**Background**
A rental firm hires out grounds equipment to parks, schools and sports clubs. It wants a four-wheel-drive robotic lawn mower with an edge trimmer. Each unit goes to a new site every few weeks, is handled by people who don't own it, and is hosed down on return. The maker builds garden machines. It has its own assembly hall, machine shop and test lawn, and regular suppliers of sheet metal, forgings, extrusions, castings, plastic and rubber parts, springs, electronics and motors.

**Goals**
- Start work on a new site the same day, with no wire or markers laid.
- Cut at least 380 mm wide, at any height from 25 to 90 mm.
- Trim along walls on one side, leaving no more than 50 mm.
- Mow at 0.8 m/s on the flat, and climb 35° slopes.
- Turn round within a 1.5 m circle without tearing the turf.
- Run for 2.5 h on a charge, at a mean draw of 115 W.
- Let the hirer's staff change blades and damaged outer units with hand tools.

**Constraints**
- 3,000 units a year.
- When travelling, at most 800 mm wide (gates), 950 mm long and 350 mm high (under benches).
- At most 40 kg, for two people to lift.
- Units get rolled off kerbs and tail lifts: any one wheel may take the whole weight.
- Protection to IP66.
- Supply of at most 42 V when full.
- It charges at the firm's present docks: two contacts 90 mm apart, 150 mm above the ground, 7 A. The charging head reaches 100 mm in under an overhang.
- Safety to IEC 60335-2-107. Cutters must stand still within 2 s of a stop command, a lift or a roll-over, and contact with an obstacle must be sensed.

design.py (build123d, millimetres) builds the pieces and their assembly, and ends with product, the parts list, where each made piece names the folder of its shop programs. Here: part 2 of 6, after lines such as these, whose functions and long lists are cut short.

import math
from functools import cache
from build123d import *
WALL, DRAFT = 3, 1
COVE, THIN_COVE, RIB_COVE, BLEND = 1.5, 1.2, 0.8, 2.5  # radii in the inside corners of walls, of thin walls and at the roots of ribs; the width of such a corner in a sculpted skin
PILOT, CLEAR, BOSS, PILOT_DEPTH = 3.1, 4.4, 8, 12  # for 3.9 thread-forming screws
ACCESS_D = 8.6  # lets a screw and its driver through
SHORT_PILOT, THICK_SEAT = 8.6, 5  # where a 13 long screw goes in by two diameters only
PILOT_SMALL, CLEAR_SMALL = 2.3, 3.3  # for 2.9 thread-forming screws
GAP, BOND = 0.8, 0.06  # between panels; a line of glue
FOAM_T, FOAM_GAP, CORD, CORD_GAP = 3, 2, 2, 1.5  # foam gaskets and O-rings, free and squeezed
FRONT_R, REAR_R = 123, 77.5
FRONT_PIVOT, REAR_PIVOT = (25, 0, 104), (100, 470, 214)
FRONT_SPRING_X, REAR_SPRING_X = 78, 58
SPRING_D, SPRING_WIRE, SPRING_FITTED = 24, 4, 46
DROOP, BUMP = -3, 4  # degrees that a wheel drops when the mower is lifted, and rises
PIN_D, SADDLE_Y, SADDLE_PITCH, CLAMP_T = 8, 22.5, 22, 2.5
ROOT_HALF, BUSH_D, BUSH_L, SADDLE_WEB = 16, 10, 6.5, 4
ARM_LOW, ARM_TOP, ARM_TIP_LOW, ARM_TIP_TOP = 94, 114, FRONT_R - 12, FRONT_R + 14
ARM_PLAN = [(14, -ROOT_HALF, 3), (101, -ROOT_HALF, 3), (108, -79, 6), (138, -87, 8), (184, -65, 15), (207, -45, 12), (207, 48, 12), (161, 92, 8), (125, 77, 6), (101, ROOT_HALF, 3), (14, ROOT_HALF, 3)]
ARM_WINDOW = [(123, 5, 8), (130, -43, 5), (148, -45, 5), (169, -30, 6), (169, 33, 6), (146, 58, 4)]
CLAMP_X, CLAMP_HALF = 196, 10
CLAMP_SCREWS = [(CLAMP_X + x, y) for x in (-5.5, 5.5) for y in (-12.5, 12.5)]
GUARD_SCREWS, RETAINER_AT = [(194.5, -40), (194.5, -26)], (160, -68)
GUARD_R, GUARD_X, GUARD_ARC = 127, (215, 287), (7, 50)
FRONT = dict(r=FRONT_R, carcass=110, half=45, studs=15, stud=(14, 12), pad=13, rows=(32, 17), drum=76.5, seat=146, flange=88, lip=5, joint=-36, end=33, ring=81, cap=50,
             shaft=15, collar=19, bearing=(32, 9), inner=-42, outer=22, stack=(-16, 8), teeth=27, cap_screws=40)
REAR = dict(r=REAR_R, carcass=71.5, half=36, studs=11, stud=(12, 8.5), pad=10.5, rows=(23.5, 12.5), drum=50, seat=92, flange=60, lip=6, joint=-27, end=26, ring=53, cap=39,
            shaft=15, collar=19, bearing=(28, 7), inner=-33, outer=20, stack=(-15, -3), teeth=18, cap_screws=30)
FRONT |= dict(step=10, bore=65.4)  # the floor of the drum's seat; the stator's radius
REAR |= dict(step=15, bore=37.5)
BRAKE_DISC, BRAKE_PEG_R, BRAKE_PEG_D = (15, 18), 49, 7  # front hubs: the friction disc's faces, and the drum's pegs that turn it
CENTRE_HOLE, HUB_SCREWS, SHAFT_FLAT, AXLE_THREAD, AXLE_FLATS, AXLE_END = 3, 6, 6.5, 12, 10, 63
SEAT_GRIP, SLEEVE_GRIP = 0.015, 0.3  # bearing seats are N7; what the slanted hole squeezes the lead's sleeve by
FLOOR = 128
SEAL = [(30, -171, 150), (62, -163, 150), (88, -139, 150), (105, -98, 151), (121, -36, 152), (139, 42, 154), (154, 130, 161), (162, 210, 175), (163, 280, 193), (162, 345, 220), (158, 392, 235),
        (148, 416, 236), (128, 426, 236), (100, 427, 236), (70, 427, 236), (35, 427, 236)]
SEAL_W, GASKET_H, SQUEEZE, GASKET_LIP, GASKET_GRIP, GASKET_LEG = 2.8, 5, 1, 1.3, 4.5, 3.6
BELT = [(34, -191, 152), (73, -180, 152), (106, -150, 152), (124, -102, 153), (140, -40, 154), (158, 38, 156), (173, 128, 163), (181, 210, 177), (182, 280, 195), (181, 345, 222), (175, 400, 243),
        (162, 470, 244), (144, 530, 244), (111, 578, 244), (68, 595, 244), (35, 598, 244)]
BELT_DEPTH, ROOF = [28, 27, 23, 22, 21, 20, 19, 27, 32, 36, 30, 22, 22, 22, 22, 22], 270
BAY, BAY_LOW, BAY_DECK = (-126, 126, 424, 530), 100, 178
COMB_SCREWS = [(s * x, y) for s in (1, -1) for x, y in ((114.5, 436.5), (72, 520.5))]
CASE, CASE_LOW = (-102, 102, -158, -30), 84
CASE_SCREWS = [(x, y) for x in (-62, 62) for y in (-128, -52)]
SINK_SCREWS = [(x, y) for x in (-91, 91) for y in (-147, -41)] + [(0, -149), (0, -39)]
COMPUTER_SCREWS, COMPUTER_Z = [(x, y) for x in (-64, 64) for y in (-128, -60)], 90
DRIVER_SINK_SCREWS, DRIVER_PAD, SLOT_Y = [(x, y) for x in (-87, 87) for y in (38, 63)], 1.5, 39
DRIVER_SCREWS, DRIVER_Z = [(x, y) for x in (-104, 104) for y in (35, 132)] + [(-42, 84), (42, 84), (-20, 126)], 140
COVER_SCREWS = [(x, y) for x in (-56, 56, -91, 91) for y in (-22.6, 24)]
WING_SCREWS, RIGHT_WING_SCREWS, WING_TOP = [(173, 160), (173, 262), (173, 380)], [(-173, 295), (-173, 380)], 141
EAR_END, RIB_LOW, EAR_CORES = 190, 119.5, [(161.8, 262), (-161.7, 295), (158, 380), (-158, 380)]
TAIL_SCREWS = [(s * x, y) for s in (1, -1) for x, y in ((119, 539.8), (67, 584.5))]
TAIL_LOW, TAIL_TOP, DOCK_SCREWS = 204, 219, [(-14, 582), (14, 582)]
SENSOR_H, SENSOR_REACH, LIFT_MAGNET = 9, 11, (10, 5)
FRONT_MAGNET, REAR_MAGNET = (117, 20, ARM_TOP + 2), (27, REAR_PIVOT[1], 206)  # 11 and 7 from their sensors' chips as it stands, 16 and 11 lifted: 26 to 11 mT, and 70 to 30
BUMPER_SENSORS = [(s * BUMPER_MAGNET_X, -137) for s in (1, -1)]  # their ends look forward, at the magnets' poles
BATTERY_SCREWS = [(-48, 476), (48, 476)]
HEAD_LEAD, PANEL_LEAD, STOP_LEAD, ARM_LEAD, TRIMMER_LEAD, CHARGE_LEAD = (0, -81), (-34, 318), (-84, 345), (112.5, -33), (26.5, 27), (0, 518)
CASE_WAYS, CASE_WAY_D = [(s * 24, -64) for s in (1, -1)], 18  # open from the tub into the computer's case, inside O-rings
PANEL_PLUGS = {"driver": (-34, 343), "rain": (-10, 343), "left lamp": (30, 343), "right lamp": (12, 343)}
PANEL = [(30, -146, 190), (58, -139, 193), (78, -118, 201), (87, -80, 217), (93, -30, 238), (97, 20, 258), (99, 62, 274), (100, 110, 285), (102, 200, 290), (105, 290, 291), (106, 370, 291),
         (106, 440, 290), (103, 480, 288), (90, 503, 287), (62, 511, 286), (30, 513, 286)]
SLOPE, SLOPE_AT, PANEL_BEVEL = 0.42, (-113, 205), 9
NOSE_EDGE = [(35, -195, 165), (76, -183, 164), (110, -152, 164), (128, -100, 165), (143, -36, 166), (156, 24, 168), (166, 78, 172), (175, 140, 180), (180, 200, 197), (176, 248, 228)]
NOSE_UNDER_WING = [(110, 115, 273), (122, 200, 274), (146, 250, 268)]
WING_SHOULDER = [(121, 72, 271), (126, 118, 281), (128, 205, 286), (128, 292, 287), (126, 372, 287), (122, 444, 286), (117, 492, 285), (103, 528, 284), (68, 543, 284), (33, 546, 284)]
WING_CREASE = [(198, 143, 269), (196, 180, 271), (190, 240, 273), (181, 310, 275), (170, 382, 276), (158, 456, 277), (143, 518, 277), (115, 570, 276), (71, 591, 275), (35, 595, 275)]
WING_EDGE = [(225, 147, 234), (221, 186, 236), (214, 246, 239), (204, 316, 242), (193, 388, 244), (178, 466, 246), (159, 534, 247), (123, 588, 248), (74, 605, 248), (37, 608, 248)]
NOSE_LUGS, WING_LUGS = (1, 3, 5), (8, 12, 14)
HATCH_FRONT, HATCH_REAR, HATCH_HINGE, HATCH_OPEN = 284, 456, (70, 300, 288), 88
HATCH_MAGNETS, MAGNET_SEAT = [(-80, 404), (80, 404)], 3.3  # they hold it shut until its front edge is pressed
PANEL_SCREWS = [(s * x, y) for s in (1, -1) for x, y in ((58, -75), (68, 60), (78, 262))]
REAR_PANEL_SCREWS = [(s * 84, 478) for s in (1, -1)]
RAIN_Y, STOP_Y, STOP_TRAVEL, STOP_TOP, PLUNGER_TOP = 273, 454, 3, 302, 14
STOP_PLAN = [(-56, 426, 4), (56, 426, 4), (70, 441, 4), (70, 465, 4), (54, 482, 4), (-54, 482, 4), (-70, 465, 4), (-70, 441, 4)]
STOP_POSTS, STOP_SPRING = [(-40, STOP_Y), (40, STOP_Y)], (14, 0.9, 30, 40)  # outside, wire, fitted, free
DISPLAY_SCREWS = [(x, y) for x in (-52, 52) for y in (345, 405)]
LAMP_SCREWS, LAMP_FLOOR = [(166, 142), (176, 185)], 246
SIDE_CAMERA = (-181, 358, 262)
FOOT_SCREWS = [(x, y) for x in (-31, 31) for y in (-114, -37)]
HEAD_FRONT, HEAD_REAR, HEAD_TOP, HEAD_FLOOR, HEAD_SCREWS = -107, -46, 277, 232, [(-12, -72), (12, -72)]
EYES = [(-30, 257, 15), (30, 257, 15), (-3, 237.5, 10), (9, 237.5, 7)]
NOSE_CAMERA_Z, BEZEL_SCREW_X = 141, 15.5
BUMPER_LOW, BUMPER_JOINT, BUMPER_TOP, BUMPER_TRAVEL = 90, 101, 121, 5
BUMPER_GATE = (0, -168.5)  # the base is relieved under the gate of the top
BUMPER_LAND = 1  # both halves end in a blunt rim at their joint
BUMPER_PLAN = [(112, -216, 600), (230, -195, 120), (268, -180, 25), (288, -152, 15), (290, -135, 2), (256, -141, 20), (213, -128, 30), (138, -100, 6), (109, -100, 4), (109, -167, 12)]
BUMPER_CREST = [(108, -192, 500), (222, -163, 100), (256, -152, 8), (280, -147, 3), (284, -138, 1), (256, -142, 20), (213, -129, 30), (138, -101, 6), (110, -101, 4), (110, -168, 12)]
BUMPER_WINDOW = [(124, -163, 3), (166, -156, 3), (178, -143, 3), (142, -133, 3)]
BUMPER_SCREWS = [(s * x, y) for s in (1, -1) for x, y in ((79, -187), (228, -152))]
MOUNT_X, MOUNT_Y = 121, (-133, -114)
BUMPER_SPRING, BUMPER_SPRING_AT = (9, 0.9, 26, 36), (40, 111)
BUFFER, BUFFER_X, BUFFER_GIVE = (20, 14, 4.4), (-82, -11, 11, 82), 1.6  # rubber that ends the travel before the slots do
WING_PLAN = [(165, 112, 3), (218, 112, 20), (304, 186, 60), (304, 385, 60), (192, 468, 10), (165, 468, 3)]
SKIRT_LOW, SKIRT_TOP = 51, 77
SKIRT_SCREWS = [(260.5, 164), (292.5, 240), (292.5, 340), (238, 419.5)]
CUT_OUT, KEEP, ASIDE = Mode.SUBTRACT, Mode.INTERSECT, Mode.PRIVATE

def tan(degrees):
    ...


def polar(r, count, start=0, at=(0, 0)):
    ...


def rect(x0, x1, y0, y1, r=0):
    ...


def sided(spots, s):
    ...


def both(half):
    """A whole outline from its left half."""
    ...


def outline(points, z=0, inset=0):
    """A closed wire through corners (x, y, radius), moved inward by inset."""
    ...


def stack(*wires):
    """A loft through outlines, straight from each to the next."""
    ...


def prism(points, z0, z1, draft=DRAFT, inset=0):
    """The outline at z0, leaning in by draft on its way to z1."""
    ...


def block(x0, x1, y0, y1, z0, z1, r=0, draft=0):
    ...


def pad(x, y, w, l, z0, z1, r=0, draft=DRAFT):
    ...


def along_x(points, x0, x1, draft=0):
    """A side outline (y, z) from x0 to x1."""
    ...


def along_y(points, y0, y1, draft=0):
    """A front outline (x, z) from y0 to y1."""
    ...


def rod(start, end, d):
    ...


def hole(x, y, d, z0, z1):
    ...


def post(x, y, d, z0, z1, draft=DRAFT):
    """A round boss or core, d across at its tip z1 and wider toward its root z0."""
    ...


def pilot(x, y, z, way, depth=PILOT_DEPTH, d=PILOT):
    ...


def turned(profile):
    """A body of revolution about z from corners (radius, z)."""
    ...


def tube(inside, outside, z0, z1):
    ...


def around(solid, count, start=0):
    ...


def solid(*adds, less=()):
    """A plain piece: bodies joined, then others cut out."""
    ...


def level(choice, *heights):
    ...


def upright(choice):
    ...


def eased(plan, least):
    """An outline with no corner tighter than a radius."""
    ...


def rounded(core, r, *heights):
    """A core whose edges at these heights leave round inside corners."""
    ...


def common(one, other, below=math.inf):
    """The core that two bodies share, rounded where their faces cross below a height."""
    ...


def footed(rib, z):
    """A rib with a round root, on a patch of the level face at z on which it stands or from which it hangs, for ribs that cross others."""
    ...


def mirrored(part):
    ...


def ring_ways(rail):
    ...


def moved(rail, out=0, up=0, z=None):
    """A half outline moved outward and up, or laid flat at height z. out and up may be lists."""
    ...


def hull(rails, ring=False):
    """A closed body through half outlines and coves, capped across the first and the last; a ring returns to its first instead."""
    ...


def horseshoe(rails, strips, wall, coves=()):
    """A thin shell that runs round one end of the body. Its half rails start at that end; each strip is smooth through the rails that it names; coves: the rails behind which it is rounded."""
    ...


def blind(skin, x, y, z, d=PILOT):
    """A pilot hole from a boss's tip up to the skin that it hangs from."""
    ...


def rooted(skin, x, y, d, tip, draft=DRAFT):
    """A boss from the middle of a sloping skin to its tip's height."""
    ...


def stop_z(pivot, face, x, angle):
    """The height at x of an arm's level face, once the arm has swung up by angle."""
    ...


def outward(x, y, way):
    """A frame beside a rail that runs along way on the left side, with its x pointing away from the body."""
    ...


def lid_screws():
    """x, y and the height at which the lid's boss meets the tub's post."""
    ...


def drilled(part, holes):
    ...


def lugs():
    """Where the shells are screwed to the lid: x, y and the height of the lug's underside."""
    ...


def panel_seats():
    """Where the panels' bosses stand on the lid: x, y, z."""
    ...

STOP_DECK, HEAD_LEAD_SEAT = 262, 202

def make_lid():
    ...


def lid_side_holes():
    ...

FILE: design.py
@cache
def make_chassis_lid():
    return drilled(make_lid(), lid_side_holes())


# Shells and panels

def lip_rails(edge):
    return [moved(edge, 0.3, -15), moved(edge, 1.3)]


def add_lugs(stations):
    # screw lugs under the edge of the panels
    spots = [(x, y, z, k) for k in stations for x, y, z in lugs()[k]]
    ways = ring_ways(PANEL)
    for x, y, z, k in spots:
        at = outward(x, y, ways[k])
        add(at * block(-5, 12, -6, 6, z - 8, z, 0, 2), mode=CUT_OUT)
        add(at * prism([(-5, -5, 4), (8, -5, 0.5), (8, 5, 0.5), (-5, 5, 4)], z, z + WALL))
    add([hole(x, y, CLEAR, z - 1, z + 4) for x, y, z, _ in spots], mode=CUT_OUT)


@cache
def make_nose_shell():
    edge = PANEL[:7] + NOSE_UNDER_WING
    whole = edge + PANEL[10:]
    lip, top, bevel = (rail[:10] for rail in (*lip_rails(whole), moved(whole, 8, [-4] * 3 + [-3] * 13)))
    bulge = [1, 1.5, 2.5, 3.5, 4, 4, 4, 3, 2, 1]
    belly = [((a[0] + b[0]) / 2 + v * min(k / 3, 1), (a[1] + b[1]) / 2 - v * max(1 - k / 3, 0), (a[2] + b[2]) / 2 + v) for k, (a, b, v) in enumerate(zip(bevel, NOSE_EDGE, bulge))]
    with BuildPart() as shell:
        add(horseshoe([lip, top, bevel, belly, NOSE_EDGE], [(0, 1), (1, 2), (2, 3, 4)], 2.6, [1]))
        add([block(-200, 200, 241.5, 290, 290, 200, 0, 4), *(pad(s * 108, 82, 30, 35, 282, 269, 0, 2) for s in (1, -1))], mode=CUT_OUT)  # the wing shell laps over here
        add(block(-70, 70, -210, NOSE_EDGE[0][1] + 1.3, 175, 155, 0, 2), mode=CUT_OUT)  # a land for the gate
        add_lugs(NOSE_LUGS)
    return shell.part


@cache
def wing_skin():
    start = [(100, 66, 276)]
    lip, top = (rail[6:] for rail in lip_rails(PANEL[:6] + start + PANEL[7:]))
    lip[:2] = [(x, y, z + 9.5) for x, y, z in lip[:2]]
    return horseshoe([rail[::-1] for rail in (lip, top, WING_SHOULDER, WING_CREASE, WING_EDGE)], [(0, 1), (1, 2), (2, 3), (3, 4)], 2.8, [1, 3])


CAMERA_SCREW = polar(21, 1, -9, SIDE_CAMERA)[0]


@cache
def make_wing_shell():
    lamp_bosses = [(s * x, y) for x, y in LAMP_SCREWS for s in (1, -1)]
    with BuildPart() as shell:
        add(wing_skin())
        add([block(-130, 130, 50, 69, 290, 260, 0, 3), block(-70, 70, WING_EDGE[-1][1] - 1, 620, 258, 240, 0, 2)], mode=CUT_OUT)  # a blunt tip, and a land for the gate
        add_lugs(WING_LUGS)
        add([*(rooted(wing_skin(), x, y, 6.5, LAMP_FLOOR + 2) for x, y in lamp_bosses), rooted(wing_skin(), *CAMERA_SCREW, 6.5, SIDE_CAMERA[2])])
        add([*(blind(wing_skin(), x, y, LAMP_FLOOR + 2, PILOT_SMALL) for x, y in lamp_bosses), blind(wing_skin(), *CAMERA_SCREW, SIDE_CAMERA[2], PILOT_SMALL),
             Pos(*SIDE_CAMERA[:2]) * Rot(0, 0, -9) * pad(-4.5, 0, 19, 40, 245, 280, 6, -2)], mode=CUT_OUT)
    return shell.part


def slope_z(y):
    return SLOPE_AT[1] + SLOPE * (y - SLOPE_AT[0])


@cache
def panel_skin():
    """All three top panels as one skin, with a bevel round its edge."""
    crest = [(x, y, slope_z(y) if k < 6 else z) for k, (x, y, z) in enumerate(moved(PANEL, -PANEL_BEVEL, 4))]
    return hull([crest, PANEL, moved(PANEL, 0.1, -2.4), moved(crest, 0, -2.8)])


HATCH_PLAN, HATCH_REST = both([(125, HATCH_REAR), (125, HATCH_FRONT + 4), (72, HATCH_FRONT - 2, 3), (58, HATCH_FRONT + 9, 3)]), 286


def hatch_plan(inset):
    return prism(HATCH_PLAN, 260, 310, 0, inset)


def stop_opening():
    return prism(STOP_PLAN, 270, 310, 0, -GAP)


def panel_bosses(screws):
    seats = [(x, y, z) for x, y, z in panel_seats() if (x, y) in screws]
    add([rooted(panel_skin(), x, y, 7.5, z) for x, y, z in seats])
    add([blind(panel_skin(), x, y, z) for x, y, z in seats], mode=CUT_OUT)


def foot_seat(y):
    return round(slope_z(y) + 2.5, 1)


@cache
def make_top_panel():
    skin = panel_skin()
    with BuildPart() as panel:
        add(skin)
        add(prism(HATCH_PLAN, 296, 290, -28, 0.4 - GAP) & pad(0, HATCH_FRONT, 150, 60, 289, 297), mode=CUT_OUT)  # the hatch dips here
        add([hatch_plan(-GAP), block(-130, 130, HATCH_FRONT + 20, 530, 260, 310)], mode=CUT_OUT)
        panel_bosses(PANEL_SCREWS)
        add([*(rooted(skin, x, y, 6.5, slope_z(y) - 11) for x, y in FOOT_SCREWS), rooted(skin, 0, RAIN_Y, 24, 288)])
        add([*(pilot(x, y, slope_z(y) + 3, -1, 12, PILOT_SMALL) for x, y in FOOT_SCREWS), hole(*HEAD_LEAD, 12, 200, 230), post(0, RAIN_Y, 17, 297, 290.5, 12), hole(0, RAIN_Y, 10, 285, 292)], mode=CUT_OUT)
    return panel.part


@cache
def make_hatch_moulding():
    skin = panel_skin()
    with BuildPart() as hatch:
        add(skin)
        add(hatch_plan(0), mode=KEEP)
        add([stop_opening(), rod((-110, *HATCH_HINGE[1:]), (110, *HATCH_HINGE[1:]), 4)], mode=CUT_OUT)
        add([*(pad(s * (HATCH_HINGE[0] + 2), HATCH_HINGE[1], 4.6, 11, 293.5, HATCH_HINGE[2] - 4, 1) for s in (1, -1)), *(rooted(skin, x, y, 9.5, HATCH_REST) for x, y in HATCH_MAGNETS),
             *(pad(s * (HATCH_HINGE[0] + 2), 350, 2, 92, 293.5, 287.5) for s in (1, -1))])
        add([core for x, y in HATCH_MAGNETS for core in (post(x, y, 6.1, HATCH_REST - 1, HATCH_REST + MAGNET_SEAT, 0.6), post(x, y, 4, HATCH_REST, HATCH_REST + 5.5))], mode=CUT_OUT)
    return hatch.part


def hatch_side_holes():
    return [((s * (HATCH_HINGE[0] + 4.5), *HATCH_HINGE[1:]), (-s, 0, 0), 3.2, 7) for s in (1, -1)]


@cache
def make_hatch():
    return drilled(make_hatch_moulding(), hatch_side_holes())


@cache
def make_rear_panel():
    with BuildPart() as panel:
        add(panel_skin())
        add([block(-130, 130, -200, HATCH_REAR + GAP, 150, 310), stop_opening()], mode=CUT_OUT)
        panel_bosses(REAR_PANEL_SCREWS)
    return panel.part


PANEL_Z, DISPLAY, DISPLAY_Y = ROOF + 5, (76, 48, 6), 383


@cache
def make_panel_cover():
    # a fascia over the board, under the hatch
    board_top, under, plan = PANEL_Z + 1.6, PANEL_Z + 1.6 + DISPLAY[2], rect(-62, 62, 335, 414.5, 4)
    with BuildPart() as cover:
        add(prism(plan, ROOF + 0.5, under + 2.2))
        add(rounded(prism(plan, ROOF, under, DRAFT, 2.2), THIN_COVE, under), mode=CUT_OUT)
        add([post(x, y, 9.4, under + 1, board_top) for x, y in DISPLAY_SCREWS])
        add([*(post(x, y, 6.2, under + 3, board_top + 2) for x, y in DISPLAY_SCREWS), *(hole(x, y, CLEAR_SMALL, PANEL_Z, under) for x, y in DISPLAY_SCREWS),
             pad(0, DISPLAY_Y, DISPLAY[0] - 6, DISPLAY[1] - 6, under + 3, under - 1, 2, 10),
             *(pad(x, 336, 12 if name == "driver" else 7, 7, ROOF, under - 0.8, 0, 4) for name, (x, _) in PANEL_PLUGS.items())], mode=CUT_OUT)
    return cover.part


STOP_STEM = STOP_DECK - WALL


@cache
def make_stop_key():
    under, room = STOP_DECK + STOP_SPRING[2], eased(STOP_PLAN, 10)
    with BuildPart() as key:
        add(stack(outline(STOP_PLAN, 286), outline(STOP_PLAN, STOP_TOP - 6, 0.3), outline(STOP_PLAN, STOP_TOP, 7)))
        add(rounded(stack(outline(room, 285, 2.4), outline(room, STOP_TOP - 7, 2.8), outline(room, STOP_TOP - 2.6, 8)), 2, STOP_TOP - 7, STOP_TOP - 2.6), mode=CUT_OUT)
        add([*(post(x, y, 5, STOP_TOP - 1, STOP_STEM, 0.55) for x, y in STOP_POSTS), *(pad(x, y, 1.6, 17, STOP_TOP - 1, under) for x, y in STOP_POSTS), *(pad(x, y, 17, 1.6, STOP_TOP - 1, under) for x, y in STOP_POSTS),
             *(pad(x, y, *size, STOP_TOP - 1, STOP_DECK + STOP_TRAVEL, 0, 0.55) for x, y in STOP_POSTS for size in ((2.2, 11), (11, 2.2))), post(0, STOP_Y, 4, STOP_TOP - 1, STOP_DECK + PLUNGER_TOP)])
        add([post(x, y, PILOT_SMALL - 0.1, STOP_STEM - 0.5, STOP_STEM + 10, 0.55) for x, y in STOP_POSTS], mode=CUT_OUT)
    return key.part


@cache
def make_wing_lamp_left():
    top = [(136, 98, 2), (166, 116, 2), (197.5, 148, 3), (193, 205, 3), (156, 205, 3)]
    bottom = [(156, 128, 2), (170, 125, 2), (188, 146, 3), (186, 197, 3), (166, 197, 3)]
    with BuildPart() as lamp:
        add(stack(outline(bottom, LAMP_FLOOR), outline(top, 264)))
        # Two beads frame the three-cornered lens
        proud = stack(outline(bottom, LAMP_FLOOR + 0.5, -1.6), outline(top, 264, -1.6))
        blunt = stack(*(outline([(-2, -half), (reach, -half), (reach - 2.7, 5.5), (-2, 5.5)], z) for half, reach, z in ((1, 6, LAMP_FLOOR), (1.3, 19, 265))))  # it ends square to the wall
        add([Pos(170, 126) * Rot(0, 0, angle) * bead & proud for angle, bead in ((-140, block(-2, 36, -1.3, 1.3, 265, LAMP_FLOOR, 0, 1)), (25, blunt))])
        add(rounded(stack(outline(bottom, LAMP_FLOOR + 2, 1), outline(top, 264.5, 2.6)), 1, LAMP_FLOOR + 2), mode=CUT_OUT)
        add([hole(x, y, CLEAR_SMALL, LAMP_FLOOR - 1, LAMP_FLOOR + 3) for x, y in LAMP_SCREWS], mode=CUT_OUT)
    return lamp.part


@cache
def make_wing_lamp_right():
    return mirrored(make_wing_lamp_left())


# Camera head

def head_section(y, half, low, flat, top, inset=0):
    """The head seen from the front: a flat bottom, flanks that flare, and a short upright."""
    return Plane.XZ.location * outline([(-flat, low, 5), (flat, low, 5), (half - 0.6, top - 14, 4), (half, top), (-half, top), (-half + 0.6, top - 14, 4)], -y, inset)

@cache
def make_head_foot():
    slope = Plane((0, SLOPE_AT[0], SLOPE_AT[1]), x_dir=(1, 0, 0), z_dir=(0, -SLOPE, 1))
    plan = rect(-39, 39, -123, -29, 9)
    with BuildPart() as foot:
        add(prism(plan, 190, 250, 0).split(slope.offset(2.6), Keep.BOTTOM))
        add(pad(0, -78, 54, 46, 200, HEAD_FLOOR + 4, 8, 6))
        fillet(edges(Select.NEW), RIB_COVE)
        add(block(-35, 35, -110, -45, HEAD_FLOOR - 2.5, 250).split(slope.offset(2.6), Keep.TOP), mode=CUT_OUT)
        add([post(x, y, 10, 195, foot_seat(y) + 2.5) for x, y in FOOT_SCREWS])
        split(bisect_by=slope, keep=Keep.TOP)
        add(rounded(pad(0, -80, 48, 36, 200, HEAD_FLOOR - 5, 5, 6), THIN_COVE, HEAD_FLOOR - 5), mode=CUT_OUT)
        add([post(x, y, 6.5, HEAD_FLOOR - 3, slope_z(y) + 1.5) for x, y in HEAD_SCREWS])
        add([*(post(x, y, CLEAR_SMALL, foot_seat(y) + 2, foot_seat(y) - 7) for x, y in FOOT_SCREWS), *(post(x, y, 6.6, 250, foot_seat(y) + 1) for x, y in FOOT_SCREWS),
             *(post(x, y, PILOT_SMALL - 0.1, HEAD_FLOOR, HEAD_FLOOR - 10, 0.6) for x, y in HEAD_SCREWS), hole(*HEAD_LEAD, 10, 215, HEAD_FLOOR)], mode=CUT_OUT)
    return foot.part


HEAD_RIM = HEAD_TOP - 5


@cache
def make_head_housing():
    low = HEAD_FLOOR - 2.5
    with BuildPart() as housing:
        add(stack(head_section(HEAD_FRONT, 54, low, 36, HEAD_RIM), head_section(-62, 44, low, 28, HEAD_RIM), head_section(HEAD_REAR, 40, low + 16, 30, HEAD_RIM)))
        add(block(-70, 70, HEAD_FRONT - 0.01, HEAD_REAR + 0.01, HEAD_RIM + 2, low - 1, 0, 0.55), mode=KEEP)
        room = stack(head_section(HEAD_FRONT - 1, 51.8, HEAD_FLOOR, 35, HEAD_RIM + 1), head_section(-63, 41.8, HEAD_FLOOR, 26.6, HEAD_RIM + 1), head_section(HEAD_REAR - 2, 38.1, HEAD_FLOOR + 15.5, 29, HEAD_RIM + 1))
        add(common(room, block(-70, 70, HEAD_FRONT - 5, HEAD_REAR - 2.3, HEAD_RIM + 2, low, 0, DRAFT), HEAD_RIM), mode=CUT_OUT)
        add([*(hole(x, y, CLEAR_SMALL, low - 1, HEAD_FLOOR + 1) for x, y in HEAD_SCREWS), hole(*HEAD_LEAD, 10, low - 1, HEAD_FLOOR + 1)], mode=CUT_OUT)
    return housing.part


@cache
def make_head_window():
    with BuildPart() as window:
        extrude(Face(head_section(HEAD_FRONT, 54, HEAD_FLOOR - 2.5, 36, HEAD_RIM)), amount=2.5, dir=(0, -1, 0))
        bead = lambda y, inset: head_section(y, 54, HEAD_FLOOR - 2.5, 36, HEAD_RIM, inset)
        add(stack(bead(HEAD_FRONT - 2, 0.4), bead(HEAD_FRONT - 3.3, 0.6)).cut(stack(bead(HEAD_FRONT - 1, 2), bead(HEAD_FRONT - 4, 1.7))))
        add([rod((x, HEAD_FRONT + 1, z), (x, HEAD_FRONT - 4, z), d + 0.3) for x, z, d in EYES], mode=CUT_OUT)
    return window.part


@cache
def make_head_hood():
    section = lambda y, half, top, low: Plane.XZ.location * outline([(-half - 3.5, low), (-half - 2.5, top - 6, 2), (-half + 2, top, 2), (half - 2, top, 2), (half + 2.5, top - 6, 2), (half + 3.5, low)], -y)
    with BuildPart() as hood:
        add(stack(section(HEAD_FRONT - 12, 61.7, HEAD_RIM + 4.2, 250), section(HEAD_REAR + 3, 44.9, HEAD_RIM + 4.2, 250)))
        add(stack(section(HEAD_FRONT - 13, 59.6, HEAD_RIM, 249), section(HEAD_REAR + 4, 43.3, HEAD_RIM, 249)), mode=CUT_OUT)
        add(block(-70, 70, HEAD_FRONT - 12, HEAD_REAR + 3, 251, HEAD_TOP, 0, DRAFT), mode=KEEP)
        add(along_x([(-125, 240), (-35, 240), (-35, 264), (-95, 254), (-108, 262), (-125, 277)], -80, 80), mode=CUT_OUT)
        # what is left between the two pockets is a land that is bonded to window and housing all round
        add([prism(both([(50, HEAD_FRONT + 1, 2), (37, HEAD_REAR - 3.5, 2)]), HEAD_RIM - 1, HEAD_RIM + 1.7, 3), block(-52, 52, HEAD_FRONT - 20, HEAD_FRONT - 3.5, HEAD_RIM - 1, HEAD_RIM + 1.7, 0, 3)], mode=CUT_OUT)
    return hood.part


@cache
def make_nose_bezel():
    y, z = BELT[0][1], NOSE_CAMERA_Z
    rim = [(-15, z - 14, 3), (15, z - 14, 3), (25, z + 1, 3), (18, z + 14, 3), (-18, z + 14, 3), (-25, z + 1, 3)]
    section = lambda at, inset: Plane.XZ.location * outline(rim, -at, inset)
    back = SEAL[0][1] - 0.3
    with BuildPart() as bezel:
        add(stack(section(y - 8, 0), section(back, 0.5)))
        add(Plane.XZ.location * rounded(stack(outline(rim, 9 - y, 2.2), outline(eased(rim, 5), 2.5 - back, 3.2)), THIN_COVE, 2.5 - back), mode=CUT_OUT)
        add([Plane.XZ.location * post(s * BEZEL_SCREW_X, z, 6, 1 - back, 10 - back) for s in (1, -1)])
        add(along_y(rect(-30, 30, SEAL[0][2] - SQUEEZE - 0.2, z + 20), back + 1, back - GASKET_LIP - 0.1, DRAFT), mode=CUT_OUT)  # for the lid's gasket
        add([rod((0, back + 1, z), (0, back - 4, z), 6), rod((0, back + 1, z), (0, back - 0.9, z), 10.4), *(Plane.XZ.location * post(s * BEZEL_SCREW_X, z, PILOT_SMALL - 0.1, -back - 0.5, 8 - back, 0.6) for s in (1, -1))], mode=CUT_OUT)
    return bezel.part


# Computer case and heat sinks

@cache
def make_computer_case():
    roof, mounts = FLOOR - WALL, [(s * MOUNT_X, y) for s in (1, -1) for y in MOUNT_Y]
    x, z = BUMPER_SPRING_AT
    with BuildPart() as case:
        add([prism(rect(*CASE, 10), FLOOR, CASE_LOW + FOAM_GAP, 0.6), block(-MOUNT_X - 11, MOUNT_X + 11, MOUNT_Y[0] - 10, MOUNT_Y[1] + 9, FLOOR, roof, 9, DRAFT)])
        add(rounded(prism(rect(*CASE, 10), CASE_LOW - 1, roof, 0.6, 3.2), COVE, roof), mode=CUT_OUT)
        add([*(post(*p, BOSS, roof + 1, CASE_LOW, 0.6) for p in SINK_SCREWS), *(pad(u + math.copysign(5, u), v, 8, 2.4, roof + 1, CASE_LOW + 3, draft=0.6) for u, v in SINK_SCREWS if u),
             *(post(*p, 7.6, roof + 1, BUMPER_TOP - WALL - 0.3) for p in mounts), *(post(*p, 13, roof + 1, BUMPER_TOP + 0.3) for p in mounts),
             *(pad(s * x + side * 6.2, CASE[2] - 1, 2.4, 5, FLOOR, z - 6, draft=0.6) for s in (1, -1) for side in (1, -1)), *(post(*p, 6.5, roof + 1, roof - 6) for p in BUMPER_SENSORS)])
        add([*(pilot(*p, roof - 6, 1, 8.2, PILOT_SMALL) for p in BUMPER_SENSORS), *(pilot(*p, CASE_LOW, 1) for p in SINK_SCREWS), *(post(*p, 4, FLOOR + 1, CASE_LOW + 15, 0.6) for p in SINK_SCREWS), *(hole(*p, CLEAR, roof - 1, FLOOR + 1) for p in CASE_SCREWS),
             *(hole(*p, PILOT, BUMPER_TOP - 5, FLOOR + 1) for p in mounts), *(hole(u, v, CASE_WAY_D, roof - 1, FLOOR + 1) for u, v in CASE_WAYS),
             *(post(u, v, 24.6, FLOOR + 1, FLOOR - CORD_GAP) for u, v in CASE_WAYS)], mode=CUT_OUT)
    return case.part


FIN_PITCH = 9.4
FIN_BOSSES, DRIVER_FIN_BOSSES = [(FIN_PITCH * k, y) for k in (-7, -1, 7) for y in (-122, -66)], [(FIN_PITCH * k, 56) for k in (-5, 5)]


@cache
def make_computer_sink():
    low = CASE_LOW - WALL
    with BuildPart() as sink:
        add(prism(rect(*CASE, 10), CASE_LOW, low, 2, 0.6))  # it covers the rim of the case, and seals on it
        add([*(pad(FIN_PITCH * k, -94, 3.6, 88, low + 1, low - 9, 1.4, 3) for k in range(-8, 9)), *(post(x, y, 8, low + 1, low - 8, 3) for x, y in FIN_BOSSES)])
        # A bead round the edge, with notches at the middle screws, and short ribs from it
        edge = rect(*CASE, 10)
        add(prism(edge, low + 1, low - 2, 3, 2.6).cut(prism(edge, low - 3, low + 2, 3, 4.6), *(post(x, y, 10, low - 3, low + 1, 3) for x, y in SINK_SCREWS if not x)))
        add([*(pad(x, y, 2, 6, low + 1, low - 1.6, 0, 3) for x in (-64, -32, 32, 64) for y in (CASE[2] + 7, CASE[3] - 7)), *(pad(s * (CASE[1] - 7), y, 6, 2, low + 1, low - 1.6, 0, 3) for s in (1, -1) for y in (-120, -94, -68))])
        add([post(x, y, 3, low - 10, low - 3, 3) for x, y in FIN_BOSSES], mode=CUT_OUT)
        add([*(post(x, y, 7, CASE_LOW - 1, COMPUTER_Z, 2) for x, y in COMPUTER_SCREWS), *(pad(x, -94, 5, 40, CASE_LOW - 1, COMPUTER_Z - 1, 2, 2) for x in (-14, 0, 14))])
        add([*(post(x, y, CLEAR, low - 1, CASE_LOW + 1, 3) for x, y in SINK_SCREWS), *(post(x, y, PILOT_SMALL + 0.1, COMPUTER_Z + 0.5, COMPUTER_Z - 6.5, 1) for x, y in COMPUTER_SCREWS)], mode=CUT_OUT)
    return sink.part


@cache
def make_driver_sink():
    low = FLOOR - WALL
    with BuildPart() as sink:
        add(prism(both([(93, 32, 4), (93, 69, 4), (28, 69, 2), (19, 50, 2)]), FLOOR, low, 2))
        add([pad(x, 50.5 if abs(x) > 28 else 41, 3.6, 32 if abs(x) > 28 else 13, low + 1, low - 9, 1.4, 3) for x in (FIN_PITCH * k for k in range(-8, 9))])
        add([post(x, y, 7, low + 1, low - 8, 3) for x, y in DRIVER_FIN_BOSSES])
        add([pad(0, SLOT_Y, 146, 6, FLOOR - 1, DRIVER_Z - DRIVER_PAD, 2, 2), *(post(x, y, 9, low + 1, FLOOR - THICK_SEAT, 2) for x, y in DRIVER_SINK_SCREWS)])
        add([*(post(x, y, CLEAR, low - 3, FLOOR + 1, 3) for x, y in DRIVER_SINK_SCREWS), *(post(x, y, 2.6, low - 10, low - 3, 3) for x, y in DRIVER_FIN_BOSSES)], mode=CUT_OUT)
    return sink.part


# Outline and window of the gaskets on top of the heat sinks
DRIVER_GASKET = rect(-78.2, 78.2, -6.8, 6.8, 5.8), rect(-73.2, 73.2, -3.2, 3.2, 2.2)
COMPUTER_GASKET = [rect(CASE[0] + v, CASE[1] - v, CASE[2] + v, CASE[3] - v, 10 - v) for v in (0.8, 4.5)]


def gasket(edge, window):
    return solid(prism(edge, 0, FOAM_T, 0), less=[prism(window, -1, FOAM_T + 1, 0)])


make_driver_gasket, make_computer_gasket = cache(lambda: gasket(*DRIVER_GASKET)), cache(lambda: gasket(*COMPUTER_GASKET))

COVER_LOW = 86


@cache
def make_cross_cover():
    with BuildPart() as cover:
        add(along_x([(-29, COVER_LOW), (30.6, COVER_LOW, 4), (31.4, FLOOR - 1), (28.8, FLOOR - 1), (27.9, COVER_LOW + WALL, 1.5), (-29, COVER_LOW + WALL)], -101, 101) & pad(0, 0, 200, 80, FLOOR, COVER_LOW - 1, 0, 3))
        add([*(post(x, y, 11.6, COVER_LOW + 2.5, FLOOR, 0.6) for x, y in COVER_SCREWS),
             *(pad(s * 92, 0, 4, 36, COVER_LOW + 1, stop_z(FRONT_PIVOT, ARM_LOW, 93.9, DROOP)) for s in (1, -1))])
        add([*(post(x, y, 8, COVER_LOW - 1, FLOOR - WALL, 0.6) for x, y in COVER_SCREWS), *(hole(x, y, CLEAR, FLOOR - 4, FLOOR + 1) for x, y in COVER_SCREWS), hole(0, -17, 9, COVER_LOW - 1, COVER_LOW + 4)], mode=CUT_OUT)
    return cover.part


# Bumper

DRIVER_NOTCHES = [(x, y) for x, y, _ in lid_screws() if y < MOUNT_Y[1] + 20]  # for the front screws of the lid


def driver_notches(root):
    return [post(x, y, ACCESS_D, root, BUMPER_JOINT + math.copysign(1, BUMPER_JOINT - root)) for x, y in DRIVER_NOTCHES]


@cache
def make_bumper_top():
    plan, crest, lug = both(BUMPER_PLAN), both(BUMPER_CREST), BUMPER_TOP - WALL
    windows = [[(s * x, y, r) for x, y, r in BUMPER_WINDOW] for s in (1, -1)]
    pointed = lambda corners: [(x, y, r if abs(x) < 275 else 0) for x, y, r in corners]
    horn = lambda s, low, high, z0, z1: stack(outline(sided(low, s), z0), outline(sided(high, s), z1))
    horn_out = [(240, -182), (266, -176), (284, -152), (287, -138), (244, -143)], [(274, -158), (277, -157), (282, -150), (285, -139.5), (274, -144)], BUMPER_JOINT + 1, BUMPER_TOP + 9
    horn_in = [(242, -176), (264, -172), (280, -152), (283, -142), (246, -146.5)], [(270, -157.5), (273, -156), (278, -150), (281, -143), (270, -147)], BUMPER_JOINT - 0.4, BUMPER_TOP + 4
    x, z = BUMPER_SPRING_AT
    with BuildPart() as bumper:
        add([stack(outline(plan, BUMPER_JOINT), outline(plan, BUMPER_JOINT + BUMPER_LAND, 0.1), outline(crest, BUMPER_TOP)), *(horn(s, *horn_out) for s in (1, -1))])
        room = rounded(stack(outline(pointed(plan), BUMPER_JOINT - 0.5, 3), outline(pointed(eased(crest, 5)), lug, 2.8)), 1, lug)
        add([room.cut(*(footed(prism(w, BUMPER_TOP, BUMPER_JOINT - 1, inset=-WALL - 0.5, draft=1), lug) for w in windows)), *(horn(s, *horn_in) for s in (1, -1))], mode=CUT_OUT)
        add([post(*p, ACCESS_D + 3, BUMPER_JOINT - 1, lug, 4) for p in DRIVER_NOTCHES], mode=CUT_OUT)  # the wall ends bluntly beside the notches
        add([*(post(*p, BOSS, lug + 1, BUMPER_JOINT) for p in BUMPER_SCREWS), *(pad(s * x, CASE[2] - BUMPER_SPRING[2] - 1.3, 16, 2.6, lug + 1, z - 7, draft=0.6) for s in (1, -1)),
             *(pad(s * x + side * 6.2, CASE[2] - BUMPER_SPRING[2] + 2, 2.2, 7, lug + 1, z - 6, draft=0.6) for s in (1, -1) for side in (1, -1))])
        add([*(prism(w, BUMPER_TOP + 1, BUMPER_JOINT - 1, 1) for w in windows), *(post(*p, PILOT - 0.2, BUMPER_JOINT - 0.5, BUMPER_JOINT + 17, 0.55) for p in BUMPER_SCREWS), *driver_notches(BUMPER_TOP + 1),
             *(block(s * MOUNT_X - 4.2, s * MOUNT_X + 4.2, MOUNT_Y[0] - 3.9 - BUMPER_TRAVEL - BUFFER_GIVE, MOUNT_Y[1] + 3.9, lug - 1, BUMPER_TOP + 1, 3.9) for s in (1, -1)),
             *(along_y([(s * x - 10, BUMPER_JOINT - 1), (s * x + 10, BUMPER_JOINT - 1), (s * x + 9, z + 6), (s * x - 9, z + 6)], -173, -160) for s in (1, -1))], mode=CUT_OUT)
    return bumper.part


@cache
def make_bumper_base():
    plan = both([*BUMPER_PLAN[:7], (142, -101.5, 3), (136, -144, 10), (109, -148, 3), BUMPER_PLAN[-1]])
    keel = both([(112, -210, 600), (226, -188, 100), (256, -176, 20), (272, -156, 10), (274, -144, 2), (256, -144, 20), (213, -131, 30), (144, -105, 3), (138, -146, 18), (111, -150, 3), (111, -169, 12)])
    windows = [[(s * x, y, r) for x, y, r in BUMPER_WINDOW] for s in (1, -1)]
    chin = lambda inset, z0, z1, r=3: prism(both([(112, -213.5, r), (100, -172, r)]), z0, z1, 12, inset)
    with BuildPart() as base:
        add([stack(outline(keel, BUMPER_LOW + 4), outline(plan, BUMPER_JOINT - BUMPER_LAND, 0.1), outline(plan, BUMPER_JOINT)), chin(0, BUMPER_JOINT - 1, BUMPER_LOW - 1)])
        floor = BUMPER_LOW + 6.6
        room = rounded(stack(outline(eased(keel, 5), floor, 2), outline(plan, BUMPER_JOINT + 0.3, 3)), THIN_COVE, floor)
        add([room.cut(*(prism(w, BUMPER_LOW, BUMPER_JOINT + 1, inset=-WALL) for w in windows)), rounded(chin(3.4, BUMPER_JOINT + 1, BUMPER_LOW + 1.6, 7.5), THIN_COVE, BUMPER_LOW + 1.6)], mode=CUT_OUT)
        add([post(x, y, 12.4, BUMPER_LOW + (0.5 if abs(x) < 100 else 5), BUMPER_JOINT) for x, y in BUMPER_SCREWS])
        add([*(prism(w, BUMPER_LOW - 2, BUMPER_JOINT + 1, 1) for w in windows), *(post(*p, 8.2, BUMPER_LOW - 2, BUMPER_JOINT - WALL) for p in BUMPER_SCREWS),
             *(hole(*p, CLEAR, BUMPER_LOW, BUMPER_JOINT + 1) for p in BUMPER_SCREWS), *driver_notches(BUMPER_LOW - 2), pad(*BUMPER_GATE, 14, 8, BUMPER_JOINT + 1, BUMPER_JOINT - 0.8, 0, 10)], mode=CUT_OUT)
    return base.part


@cache
def make_bumper_mount():
    pitch = MOUNT_Y[1] - MOUNT_Y[0]
    cap = lambda inset, z0, z1: post(-3, 0, 32 - 2 * inset, z0, z1, 3) & block(inset - 7, 20, -20, 20, z0, z1, 0, 3)
    with BuildPart() as mount:
        add(cap(0, 0, -WALL - 1))
        add(cap(1.5, -WALL - 2, -WALL), mode=CUT_OUT)
        add(pad(0, 0, 11, 7, -1, -WALL - 1.5, 1, 3))
        add([hole(0, s * pitch / 2, CLEAR, -4, 1) for s in (1, -1)], mode=CUT_OUT)
    return mount.part


# Guards under and beside the chassis

def wing_profile(drop):
    return along_y([(150, 40), (320, 40), (320, 97 - drop), (252, 124.5 - drop, 120), (182, WING_TOP - drop, 30), (150, WING_TOP - drop)], 90, 480)


def post_notches():
    return [pad(x - 3, y, 24, 19, 120, 150, 6) for x, y, _ in lid_screws()]


def add_wing_mounts(spots):
    # at each ear of the tub a screw boss, a foot, and two ribs that carry the wing past it
    seat = FLOOR + WALL
    add([post(x, y, BOSS, WING_TOP - 1, seat) for x, y in spots])
    add([rib & wing_profile(1) for _, y in spots for rib in (pad(EAR_END - 3, y, 2.6, 8, WING_TOP, seat), *(pad(205, y + v, 72, 2.8, WING_TOP, RIB_LOW) for v in (-9.4, 9.4)))])
    add([pilot(x, y, seat, 1, SHORT_PILOT) for x, y in spots], mode=CUT_OUT)


@cache
def make_left_wing():
    open_side = [(140, 112, 3), *WING_PLAN[1:-1], (140, 468, 3)]
    with BuildPart() as wing:
        add(prism(WING_PLAN, SKIRT_TOP, WING_TOP + 1, 2))
        add(wing_profile(0), mode=KEEP)
        add(prism(open_side, SKIRT_TOP - 1, WING_TOP, 2, WALL) & wing_profile(WALL), mode=CUT_OUT)
        add([along_y([(150, 70), (238, 70), (232, 121, 3), (150, 121)], 100, 150), *post_notches()], mode=CUT_OUT)  # the deck rises in here
        add_wing_mounts(WING_SCREWS)
        add([post(x, y, 5.5, WING_TOP, SKIRT_TOP, 0.55) & wing_profile(1) for x, y in SKIRT_SCREWS])
        add([pilot(x, y, SKIRT_TOP, 1, d=PILOT_SMALL) for x, y in SKIRT_SCREWS], mode=CUT_OUT)
    return wing.part


@cache
def make_wing_skirt():
    with BuildPart() as skirt:
        add(prism(WING_PLAN, SKIRT_TOP, SKIRT_LOW, 0.6, -1))
        add(prism(WING_PLAN, SKIRT_LOW - 1, SKIRT_TOP + 1, 0.6, 2.2), mode=CUT_OUT)
        add(prism([(140, 90), (244, 90), (244, 400), (178, 440), (178, 480), (140, 480)], SKIRT_LOW - 1, SKIRT_TOP + 1, 1), mode=CUT_OUT)
        add([post(x, y, 21, SKIRT_TOP, SKIRT_TOP - WALL) for x, y in SKIRT_SCREWS])
        add([hole(x, y, CLEAR_SMALL, SKIRT_TOP - 4, SKIRT_TOP + 1) for x, y in SKIRT_SCREWS], mode=CUT_OUT)
    return skirt.part


@cache
def make_right_wing():
    plan = [(165, 276, 3), (250, 276, 5), (250, 422, 14), (180, 464, 6), (165, 464, 3)]
    with BuildPart() as wing:
        add(prism(plan, 97, WING_TOP + 1, 2))
        add(wing_profile(0), mode=KEEP)
        add(prism([(140, 260, 3), (250, 260, 5), *plan[2:-1], (140, 464, 3)], 96, WING_TOP, 2, WALL) & wing_profile(WALL), mode=CUT_OUT)
        add([*post_notches(), along_x([(270, 96), (276, 96), (279.2, WING_TOP + 1), (270, WING_TOP + 1)], 160, 255)], mode=CUT_OUT)  # its open end leans for the mould's shut-off
        add_wing_mounts(sided(RIGHT_WING_SCREWS, -1))
    return mirrored(wing.part)


@cache
def make_comb():
    low = BAY_LOW - WALL
    plan = [(-135, 424, 3), (-84, 424, 1), (-84, 416, 2), (-56, 416, 2), (-56, 424, 1), (60, 424, 1), (60, 398, 3), (87, 398, 3), (87, 424, 1), (135, 424, 3), (130, 500, 30), (80, 533, 40), (-80, 533, 40), (-130, 500, 30)]
    arc, tip = lambda x: 529 - 62 * (abs(x) / 124) ** 3.2, 56
    with BuildPart() as comb:
        add(prism(plan, BAY_LOW, low))
        # The guard wall round its back, and the teeth that brace it
        bow = both([(135, 400), (130, 486, 45), (80, 532, 50)])
        inner = prism(bow, tip - 1, low + 2, 0.6, 3.2)
        wall = prism(bow, low + 1, tip, 0.6, 0.6).cut(inner)
        add(wall & along_x([(440, low + 2), (540, low + 2), (540, tip - 1), (452, tip - 1)], -140, 140))
        add([stack(outline(rect(x - 1.7, x + 1.7, arc(x) - 34, 540), low + 1), outline(rect(x - 1.1, x + 1.1, arc(x) - 12, 540), tip + 0.5)) & prism(bow, low + 2, tip, 0.6, 1.8) for x in (14.6 * (k - 7.5) for k in range(16))])
        fillet(upright(edges(Select.NEW)), THIN_COVE)
        fillet([edge for edge in level(edges(), low) if (edge @ 0.5).Y > 430 and inner.is_inside(edge @ 0.5, 0.05)], RIB_COVE)
        add([post(x, y, 8.4, low + 1, BAY_LOW - THICK_SEAT) for x, y in COMB_SCREWS])
        add([*(hole(x, y, CLEAR, low - 3, BAY_LOW + 1) for x, y in COMB_SCREWS + BATTERY_SCREWS), *(hole(x, y, 9, low - 1, BAY_LOW + 1) for x in (-31, 31) for y in (455, 488))], mode=CUT_OUT)
    return comb.part


@cache
def make_tail_frame():
    plan = both([(138, 532, 3), (108, 582, 30), (50, 598, 120)][::-1] + [(96, 532, 2), (78, 568, 14)])
    with BuildPart() as frame:
        add(prism(plan, TAIL_TOP, TAIL_LOW, 4))
        add(rounded(prism(eased(plan, 5.5), TAIL_TOP + 0.5, TAIL_LOW + WALL, 4, 2.8), THIN_COVE, TAIL_LOW + WALL), mode=CUT_OUT)
        add([post(x, y, 12, TAIL_LOW + 1, TAIL_TOP) for x, y in TAIL_SCREWS] + [post(*p, 6.5, TAIL_LOW + 1, TAIL_TOP) for p in DOCK_SCREWS])
        add([*(post(x, y, 8.2, TAIL_LOW - 1, TAIL_TOP - WALL) for x, y in TAIL_SCREWS), *(hole(x, y, CLEAR, TAIL_LOW, TAIL_TOP + 1) for x, y in TAIL_SCREWS),
             *(pilot(*p, TAIL_TOP, -1, 10, PILOT_SMALL) for p in DOCK_SCREWS), block(-10, 10, 590, 605, TAIL_TOP + 1, TAIL_TOP - 9.5, 0, DRAFT)], mode=CUT_OUT)
    return frame.part


# Front suspension

def arm_profile(low, drop):
    return along_y([(0, ARM_LOW - low), (146, ARM_LOW - low), (180, ARM_TIP_LOW - low), (220, ARM_TIP_LOW - low), (220, ARM_TIP_TOP - 0.3 - drop), (186, ARM_TIP_TOP - drop, 8), (152, ARM_TOP - drop, 12), (0, ARM_TOP - drop)], -110, 110)


@cache
def make_front_arm_casting():
    window = lambda inset, z0, z1, draft: prism(ARM_WINDOW, z0, z1, draft, inset)
    ribs = [((104, -18), (126, -18)), ((104, 18), (129, 18)), ((112, 50), (137, 40)), ((140.5, 80), (146, 60)), ((187, 68), (160, 44)), ((115, 21), (133, 72))]
    with BuildPart() as arm:
        add(prism(ARM_PLAN, ARM_LOW - 1, ARM_TIP_TOP + 1, 1.5))
        add(window(0, ARM_LOW - 2, ARM_TIP_TOP + 2, -1.5), mode=CUT_OUT)
        add(arm_profile(0, 0), mode=KEEP)
        webs = [Pos(*a) * Rot(0, 0, math.degrees(math.atan2(b[1] - a[1], b[0] - a[0]))) * block(-4, math.dist(a, b) + 3, -2.2, 2.2, ARM_TIP_TOP, ARM_LOW - 3, 0, 1.2) for a, b in ribs]
        clamp = block(CLAMP_X - CLAMP_HALF, 212, -18, 18, ARM_TIP_TOP + 1, ARM_LOW - 3, 0, 1.2)
        bosses = [post(*RETAINER_AT, 8, ARM_TIP_TOP, ARM_LOW - 3, 1.5), *(pad(FRONT_PIVOT[0] - 3, s * ROOT_HALF, 22, 2 * BUSH_L + 1.4, ARM_TIP_TOP, ARM_LOW - 3, 2, 1.2) for s in (1, -1)),
                  block(FRONT_SPRING_X + 8, 126, -1.9, 1.9, ARM_TIP_TOP, ARM_LOW - 3, 0, 1.2)]
        add(prism(ARM_PLAN, ARM_LOW - 2, ARM_TIP_TOP, 1.6, 4.2).cut(window(-4.4, ARM_LOW - 3, ARM_TIP_TOP + 1, -1.6), *webs, clamp, *bosses) & arm_profile(1.5, 3.6), mode=CUT_OUT)
        # Seat for the wheel's shaft, which is clocked by its flat
        add(along_x([(-19.5, 100), (19.5, 100), (18.4, FRONT_R), (7.9, FRONT_R), (7.55, FRONT_R + SHAFT_FLAT, 1), (-7.55, FRONT_R + SHAFT_FLAT, 1), (-7.9, FRONT_R), (-18.4, FRONT_R)], CLAMP_X - CLAMP_HALF - 3, 215), mode=CUT_OUT)
        add([post(FRONT_SPRING_X, 0, SPRING_D - 2 * SPRING_WIRE - 1.2, ARM_TOP - 1, ARM_TOP + 4, 3), *(post(x, y, 8, ARM_TIP_TOP - 1, FRONT_R + 2, 2) for x, y in GUARD_SCREWS),
             post(*FRONT_MAGNET[:2], LIFT_MAGNET[0] + 3.5, ARM_TOP - 1, FRONT_MAGNET[2] + 1, 3)])
        add(post(*FRONT_MAGNET[:2], LIFT_MAGNET[0] + 0.2, FRONT_MAGNET[2] + 2, FRONT_MAGNET[2], 3), mode=CUT_OUT)
        add([post(FRONT_SPRING_X, 0, 9, ARM_TOP - 5, ARM_TOP + 1, 4), post(*ARM_LEAD, 11.5, ARM_LOW - 1, ARM_TOP + 1, 1.5), *(post(*p, 2.6, FRONT_R - 1, FRONT_R + 10) for p in CLAMP_SCREWS),
             post(*RETAINER_AT, 12, ARM_LOW - 2, RETAINER_Z, 2)], mode=CUT_OUT)
    return arm.part


def bush_holes(pivot):
    return [((pivot[0], pivot[1] - ROOT_HALF, pivot[2]), (0, 1, 0), BUSH_D, 2 * ROOT_HALF + 2)]


RETAINER_Z = 103


def front_arm_taps():
    return [*(((x, y, FRONT_R), (0, 0, 1), 4, 9.5) for x, y in CLAMP_SCREWS), *(((x, y, ARM_TIP_TOP), (0, 0, -1), 4, 14) for x, y in GUARD_SCREWS), ((*RETAINER_AT, RETAINER_Z), (0, 0, 1), 4, 10)]


@cache
def make_front_arm_left():
    return drilled(make_front_arm_casting(), bush_holes(FRONT_PIVOT) + front_arm_taps())


@cache
def make_front_arm_right():
    return mirrored(make_front_arm_left())


CAP_EAR = 5.5


@cache
def make_shaft_cap():
    r = FRONT["shaft"] / 2
    with BuildPart() as cap:
        add([block(-CLAMP_HALF, CLAMP_HALF, -17.5, 17.5, -0.5, -CAP_EAR, 3, 2), along_x([(-8.6, -2), (8.6, -2), (7.4, -r - 3.5, 6), (-7.4, -r - 3.5, 6)], -CLAMP_HALF + 0.6, CLAMP_HALF - 0.6) & pad(0, 0, 2 * CLAMP_HALF - 1.4, 30, -1, -14, 0, 2)])
        add([rod((-12, 0, 0), (12, 0, 0), 2 * r), *(post(x - CLAMP_X, y, CLEAR, -CAP_EAR - 1, 0, 3) for x, y in CLAMP_SCREWS)], mode=CUT_OUT)
    return cap.part


@cache
def make_cable_retainer():
    return solid(prism([(-5.5, -5.5, 5), (5.5, -5.5, 5), (4, 20, 3), (-4, 20, 3)], 0, -2), less=[hole(0, 0, CLEAR, -3, 1)])


PIN_CLAMP = rect(-17.5, 17.5, -5.1, 5.1, 2)


@cache
def make_pin_clamp():
    return solid(prism(PIN_CLAMP, 0, CLAMP_T, 0), less=[hole(s * SADDLE_PITCH / 2, 0, CLEAR, -1, 3) for s in (1, -1)])


@cache
def make_wheel_guard_left():
    (x0, x1), (low, high) = GUARD_X, GUARD_ARC
    spot = lambda r, a: (-r * math.cos(math.radians(a)), FRONT_R + r * math.sin(math.radians(a)))
    about_axle = lambda profile: Plane((0, 0, FRONT_R), x_dir=(0, 1, 0), z_dir=(1, 0, 0)).location * turned(profile)
    chord = GUARD_R * math.sin(math.radians(high - low) / 2)
    edge = [(x0 - 5, -chord - 1.8), (x1 - 0.5, -chord + 1.8, 8), (x1 - 0.5, chord - 1.8, 8), (x0 - 5, chord + 1.8)]  # its ends lean for the mould's shut-off
    face = lambda inset: Pos(0, 0, FRONT_R) * Rot(-(low + high) / 2, 0, 0) * Plane.XZ.location * prism(edge, 150, 80, 0, inset)
    foot, r = ARM_TIP_TOP, GUARD_R
    with BuildPart() as guard:
        add(about_axle([(r - 16, x0), (r + 3.8, x0, 10), (r + 5, x1), (r + 1, x1), (r, x0 + WALL, 7), (r - 16, x0 + WALL)]))
        add(face(0), mode=KEEP)
        add(about_axle([(r + 2.4, x0 - 1), (r + 8, x0 - 1), (r + 8, x1), (r + 3.6, x1)]) & face(3), mode=CUT_OUT)  # leaves a bead round its face
        add(along_x([(-18, foot - 3), (-18, foot + 6, 2), (*spot(r - 26, high - 1), 10), spot(r - 12, high - 0.5), spot(r - 12, (low + high) / 2), spot(r - 12, low + 0.5), (-56, foot - 3, 2)], x0, x0 + WALL))
        window = [(-50, foot + 8, 2), (*spot(r - 18, high - 15), 4), (*spot(r - 16, low + 7), 4)]
        add(Plane.YZ.location * prism(window, x0 + 1, x0 - 1.5, 20, -3.5))  # a frame round the window
        add(along_x(window, x0 - 2, x0 + 4, 2), mode=CUT_OUT)
        add(along_x(rect(-50, -18.5, foot - 0.26, foot + WALL + 0.19), x0 + 1, 189, 0.5))
        fillet([edge for edge in edges(Select.NEW) if edge.length > 2 * WALL and (edge @ 0.5).Z > foot + 1], THIN_COVE)
        add(stack(*(Plane.YZ.location * outline(rect(-33 - half, -33 + half, foot + 1, foot + high), x) for x, half, high in ((x0 + 1, 1.4, 19), (191, 1.1, 4)))))  # a gusset
        add([prism([(185, y - 2.4), (x + 2.2, y - 2.2, 2.1), (x + 2.2, y + 2.2, 2.1), (185, y + 2.4)], foot - 1, foot + 4, 0) for x, y in GUARD_SCREWS], mode=CUT_OUT)
    return guard.part


@cache
def make_wheel_guard_right():
    return mirrored(make_wheel_guard_left())

# Wheels and hub motors, z outward along the axle

def stud_places(w):
    """Angle and z of every stud: rows of shoulder and centre studs alternate with rows of two."""
    step, (shoulder, inner) = 360 / w["studs"], w["rows"]
    return [(step * (k + phase), z) for k in range(w["studs"]) for phase, z in ((0, -shoulder), (0, 0), (0, shoulder), (0.5, -inner), (0.5, inner))]


def tread_r(w, z):
    crown = w["carcass"] - 4
    return w["carcass"] - crown + math.sqrt(crown ** 2 - z ** 2)


def tyre(w):
    half, bore, face, (long, wide) = w["half"], w["drum"], w["half"] - 6, w["stud"]
    rim, hollow, back = tread_r(w, half - 5), w["carcass"] - 10, w["joint"] + w["lip"]
    with BuildPart() as part:
        with BuildSketch(Plane.XZ):
            with BuildLine():
                Polyline((hollow, -half + 4), (hollow - 1.2, face - 5), (bore + 4.5, face - 5), (bore + 3.5, back), (bore, back), (bore, face), (w["ring"] + 0.5, face), (w["ring"] + 2, half - 2))
                ThreePointArc((w["ring"] + 2, half - 2), ((w["ring"] + rim) / 2, half), (rim, half - 5))
                ThreePointArc((rim, half - 5), (w["carcass"], 0), (rim, -half + 5))
                Polyline((rim, -half + 5), (rim - 0.5, -half + 4), (hollow, -half + 4))
            make_face()
        revolve(axis=Axis.Z)
        # ribs in the hollow of the tyre
        add(around(block(bore + 2, hollow + 2, -1.6, 1.6, face - 4, back + 2, 0, 0.5), 2 * w["studs"]))
        lugs = []
        for angle, z in stud_places(w)[:5]:
            r, lying = tread_r(w, z), abs(z) > w["rows"][1]
            at = Rot(0, 0, angle) * Plane((0, 0, z), x_dir=(0, 1, 0), z_dir=(1, 0, 0)).location
            a, b = (wide / 2 + 1, long / 2 - 0.5) if lying else (long / 2 + 0.5, wide / 2)
            tip = w["r"] - 0.3 - 4.5 * (z / w["rows"][0]) ** 2
            stud = stack(outline(rect(-a, a, -b, b, 3.5), r - 4, -1.4), outline(rect(-a, a, -b, b, 3.5), tip, (tip - r) * 0.21))
            lugs.append(at * (stud if lying else stud.fuse(prism(polar(w["pad"], 6), r - 4.4, r + 1.6, 35, -3))))
        add([copy for lug in lugs for copy in around(lug, w["studs"])])
    return part.part


def bearing_seat(w):
    return w["bearing"][0] - SEAT_GRIP, w["bearing"][1]


def drum(w, stock=0.0):
    """The hub motor's rotor cup; with stock, as it is cast."""
    od, width = bearing_seat(w)
    joint, end, seat, boss, wall = w["joint"], w["end"], w["seat"] / 2, od / 2 + 3.5, 3.2
    step, floor = w["step"], w["outer"] + width
    through = w["shaft"] / 2 + 3.5
    lean = lambda z0, z1: (z1 - z0) * tan(1) if stock else 0
    centre = [(through, floor + 2.5), (through + 0.2, floor - stock)] if w is REAR else [(0, floor + 4.5), (0, floor + 1.5), (through, floor + 1.5), (through + 0.3, floor - stock)]
    top = centre[0][1]
    profile = [*centre, (od / 2 - stock - lean(0, width), floor - stock), (od / 2 - stock, w["outer"]), (boss, w["outer"]), (boss + 0.5, end - wall), (seat - 2.5, end - wall), (seat - 2, step),
               (seat - stock - lean(joint, step), step), (seat - stock, joint - stock), (w["flange"], joint - stock), (w["flange"] - 0.3, joint + w["lip"]), (w["drum"] + stock + lean(joint, end), joint + w["lip"]),
               (w["drum"] + stock, end), (boss + 0.3, end), (boss, top)]
    with BuildPart() as part:
        add(turned(profile))
        if w is FRONT:
            add([post(x, y, BRAKE_PEG_D, end - 1, BRAKE_DISC[0] - 0.5) for x, y in polar(BRAKE_PEG_R, 3, 60)])
        add([hole(x, y, CLEAR_SMALL, end - 4, end + 1) for x, y in polar(w["cap_screws"], 3)], mode=CUT_OUT)
        if not stock:
            add([hole(x, y, 4, joint - 1, joint + 7) for x, y in hub_screws(w)], mode=CUT_OUT)
    return part.part


def hub_screws(w):
    return polar(w["flange"] - 5, HUB_SCREWS)


def hub_cover(w, stock=0.0):
    """Closes the drum inboard on an O-ring, and carries its second bearing; with stock, as it is cast."""
    od, width = bearing_seat(w)
    joint, seat, floor = w["joint"], w["seat"] / 2, w["inner"]
    lip, boss, end = w["shaft"] / 2 + 3.5, od / 2 + 3.5, floor - 2.5
    lean = 0.25 if stock else 0
    groove = [(seat + 3 + x, joint + z) for x, z in ((-1.4, stock), (-1.3, -CORD_GAP), (1.3, -CORD_GAP), (1.4, stock))]
    profile = [(lip - 2, end), (lip - 1.95, floor - 1), (lip, floor - 1), (lip + 0.15, floor + stock), (od / 2 - stock - lean, floor + stock), (od / 2 - stock, floor + width), (boss, floor + width), (boss + 0.3, joint - 1), (seat - 3.6, joint - 1),
               (seat - 3.3, joint + 2), (seat - 0.05 + stock, joint + 2), (seat - 0.05 + stock + lean / 2, joint + stock), *groove, (w["flange"], joint + stock), (w["flange"] - 0.2, joint - 4), (boss + 0.3, joint - 4), (boss, end)]
    return solid(turned(profile), less=[post(x, y, CLEAR, joint - 5, joint + 1, 2) for x, y in hub_screws(w)])


def back_ring(w):
    """Covers the hollow of the tyre inboard."""
    z, inside, outside = w["joint"] - 4, w["flange"] - 10, w["carcass"] - 8
    edge = -w["half"] + 4
    ridges = [tube(2 * r, 2 * r + 3, z - 2, z - 4.2) for r in range(w["flange"] + 1, int(outside) - 3, 4)]
    return solid(turned([(inside, z), (w["flange"] + 0.4, z), (outside - 2, edge), (outside, edge), (outside - 0.1, edge - 2.4), (outside - 3.4, edge - 2.4), (w["flange"] - 1, z - 2.4), (inside + 0.1, z - 2.4)]), *ridges,
                 less=[hole(x, y, CLEAR, z - 4, z + 1) for x, y in hub_screws(w)])


def trim_ring(w):
    z, r = w["half"] - 6, w["ring"]
    return solid(turned([(r - 8, z), (r, z), (r - 0.1, z + 4, 0.9), (r - 3.4, z + 4, 0.9), (r - 3.5, z + 1.5), (r - 7.9, z + 1.5)]))
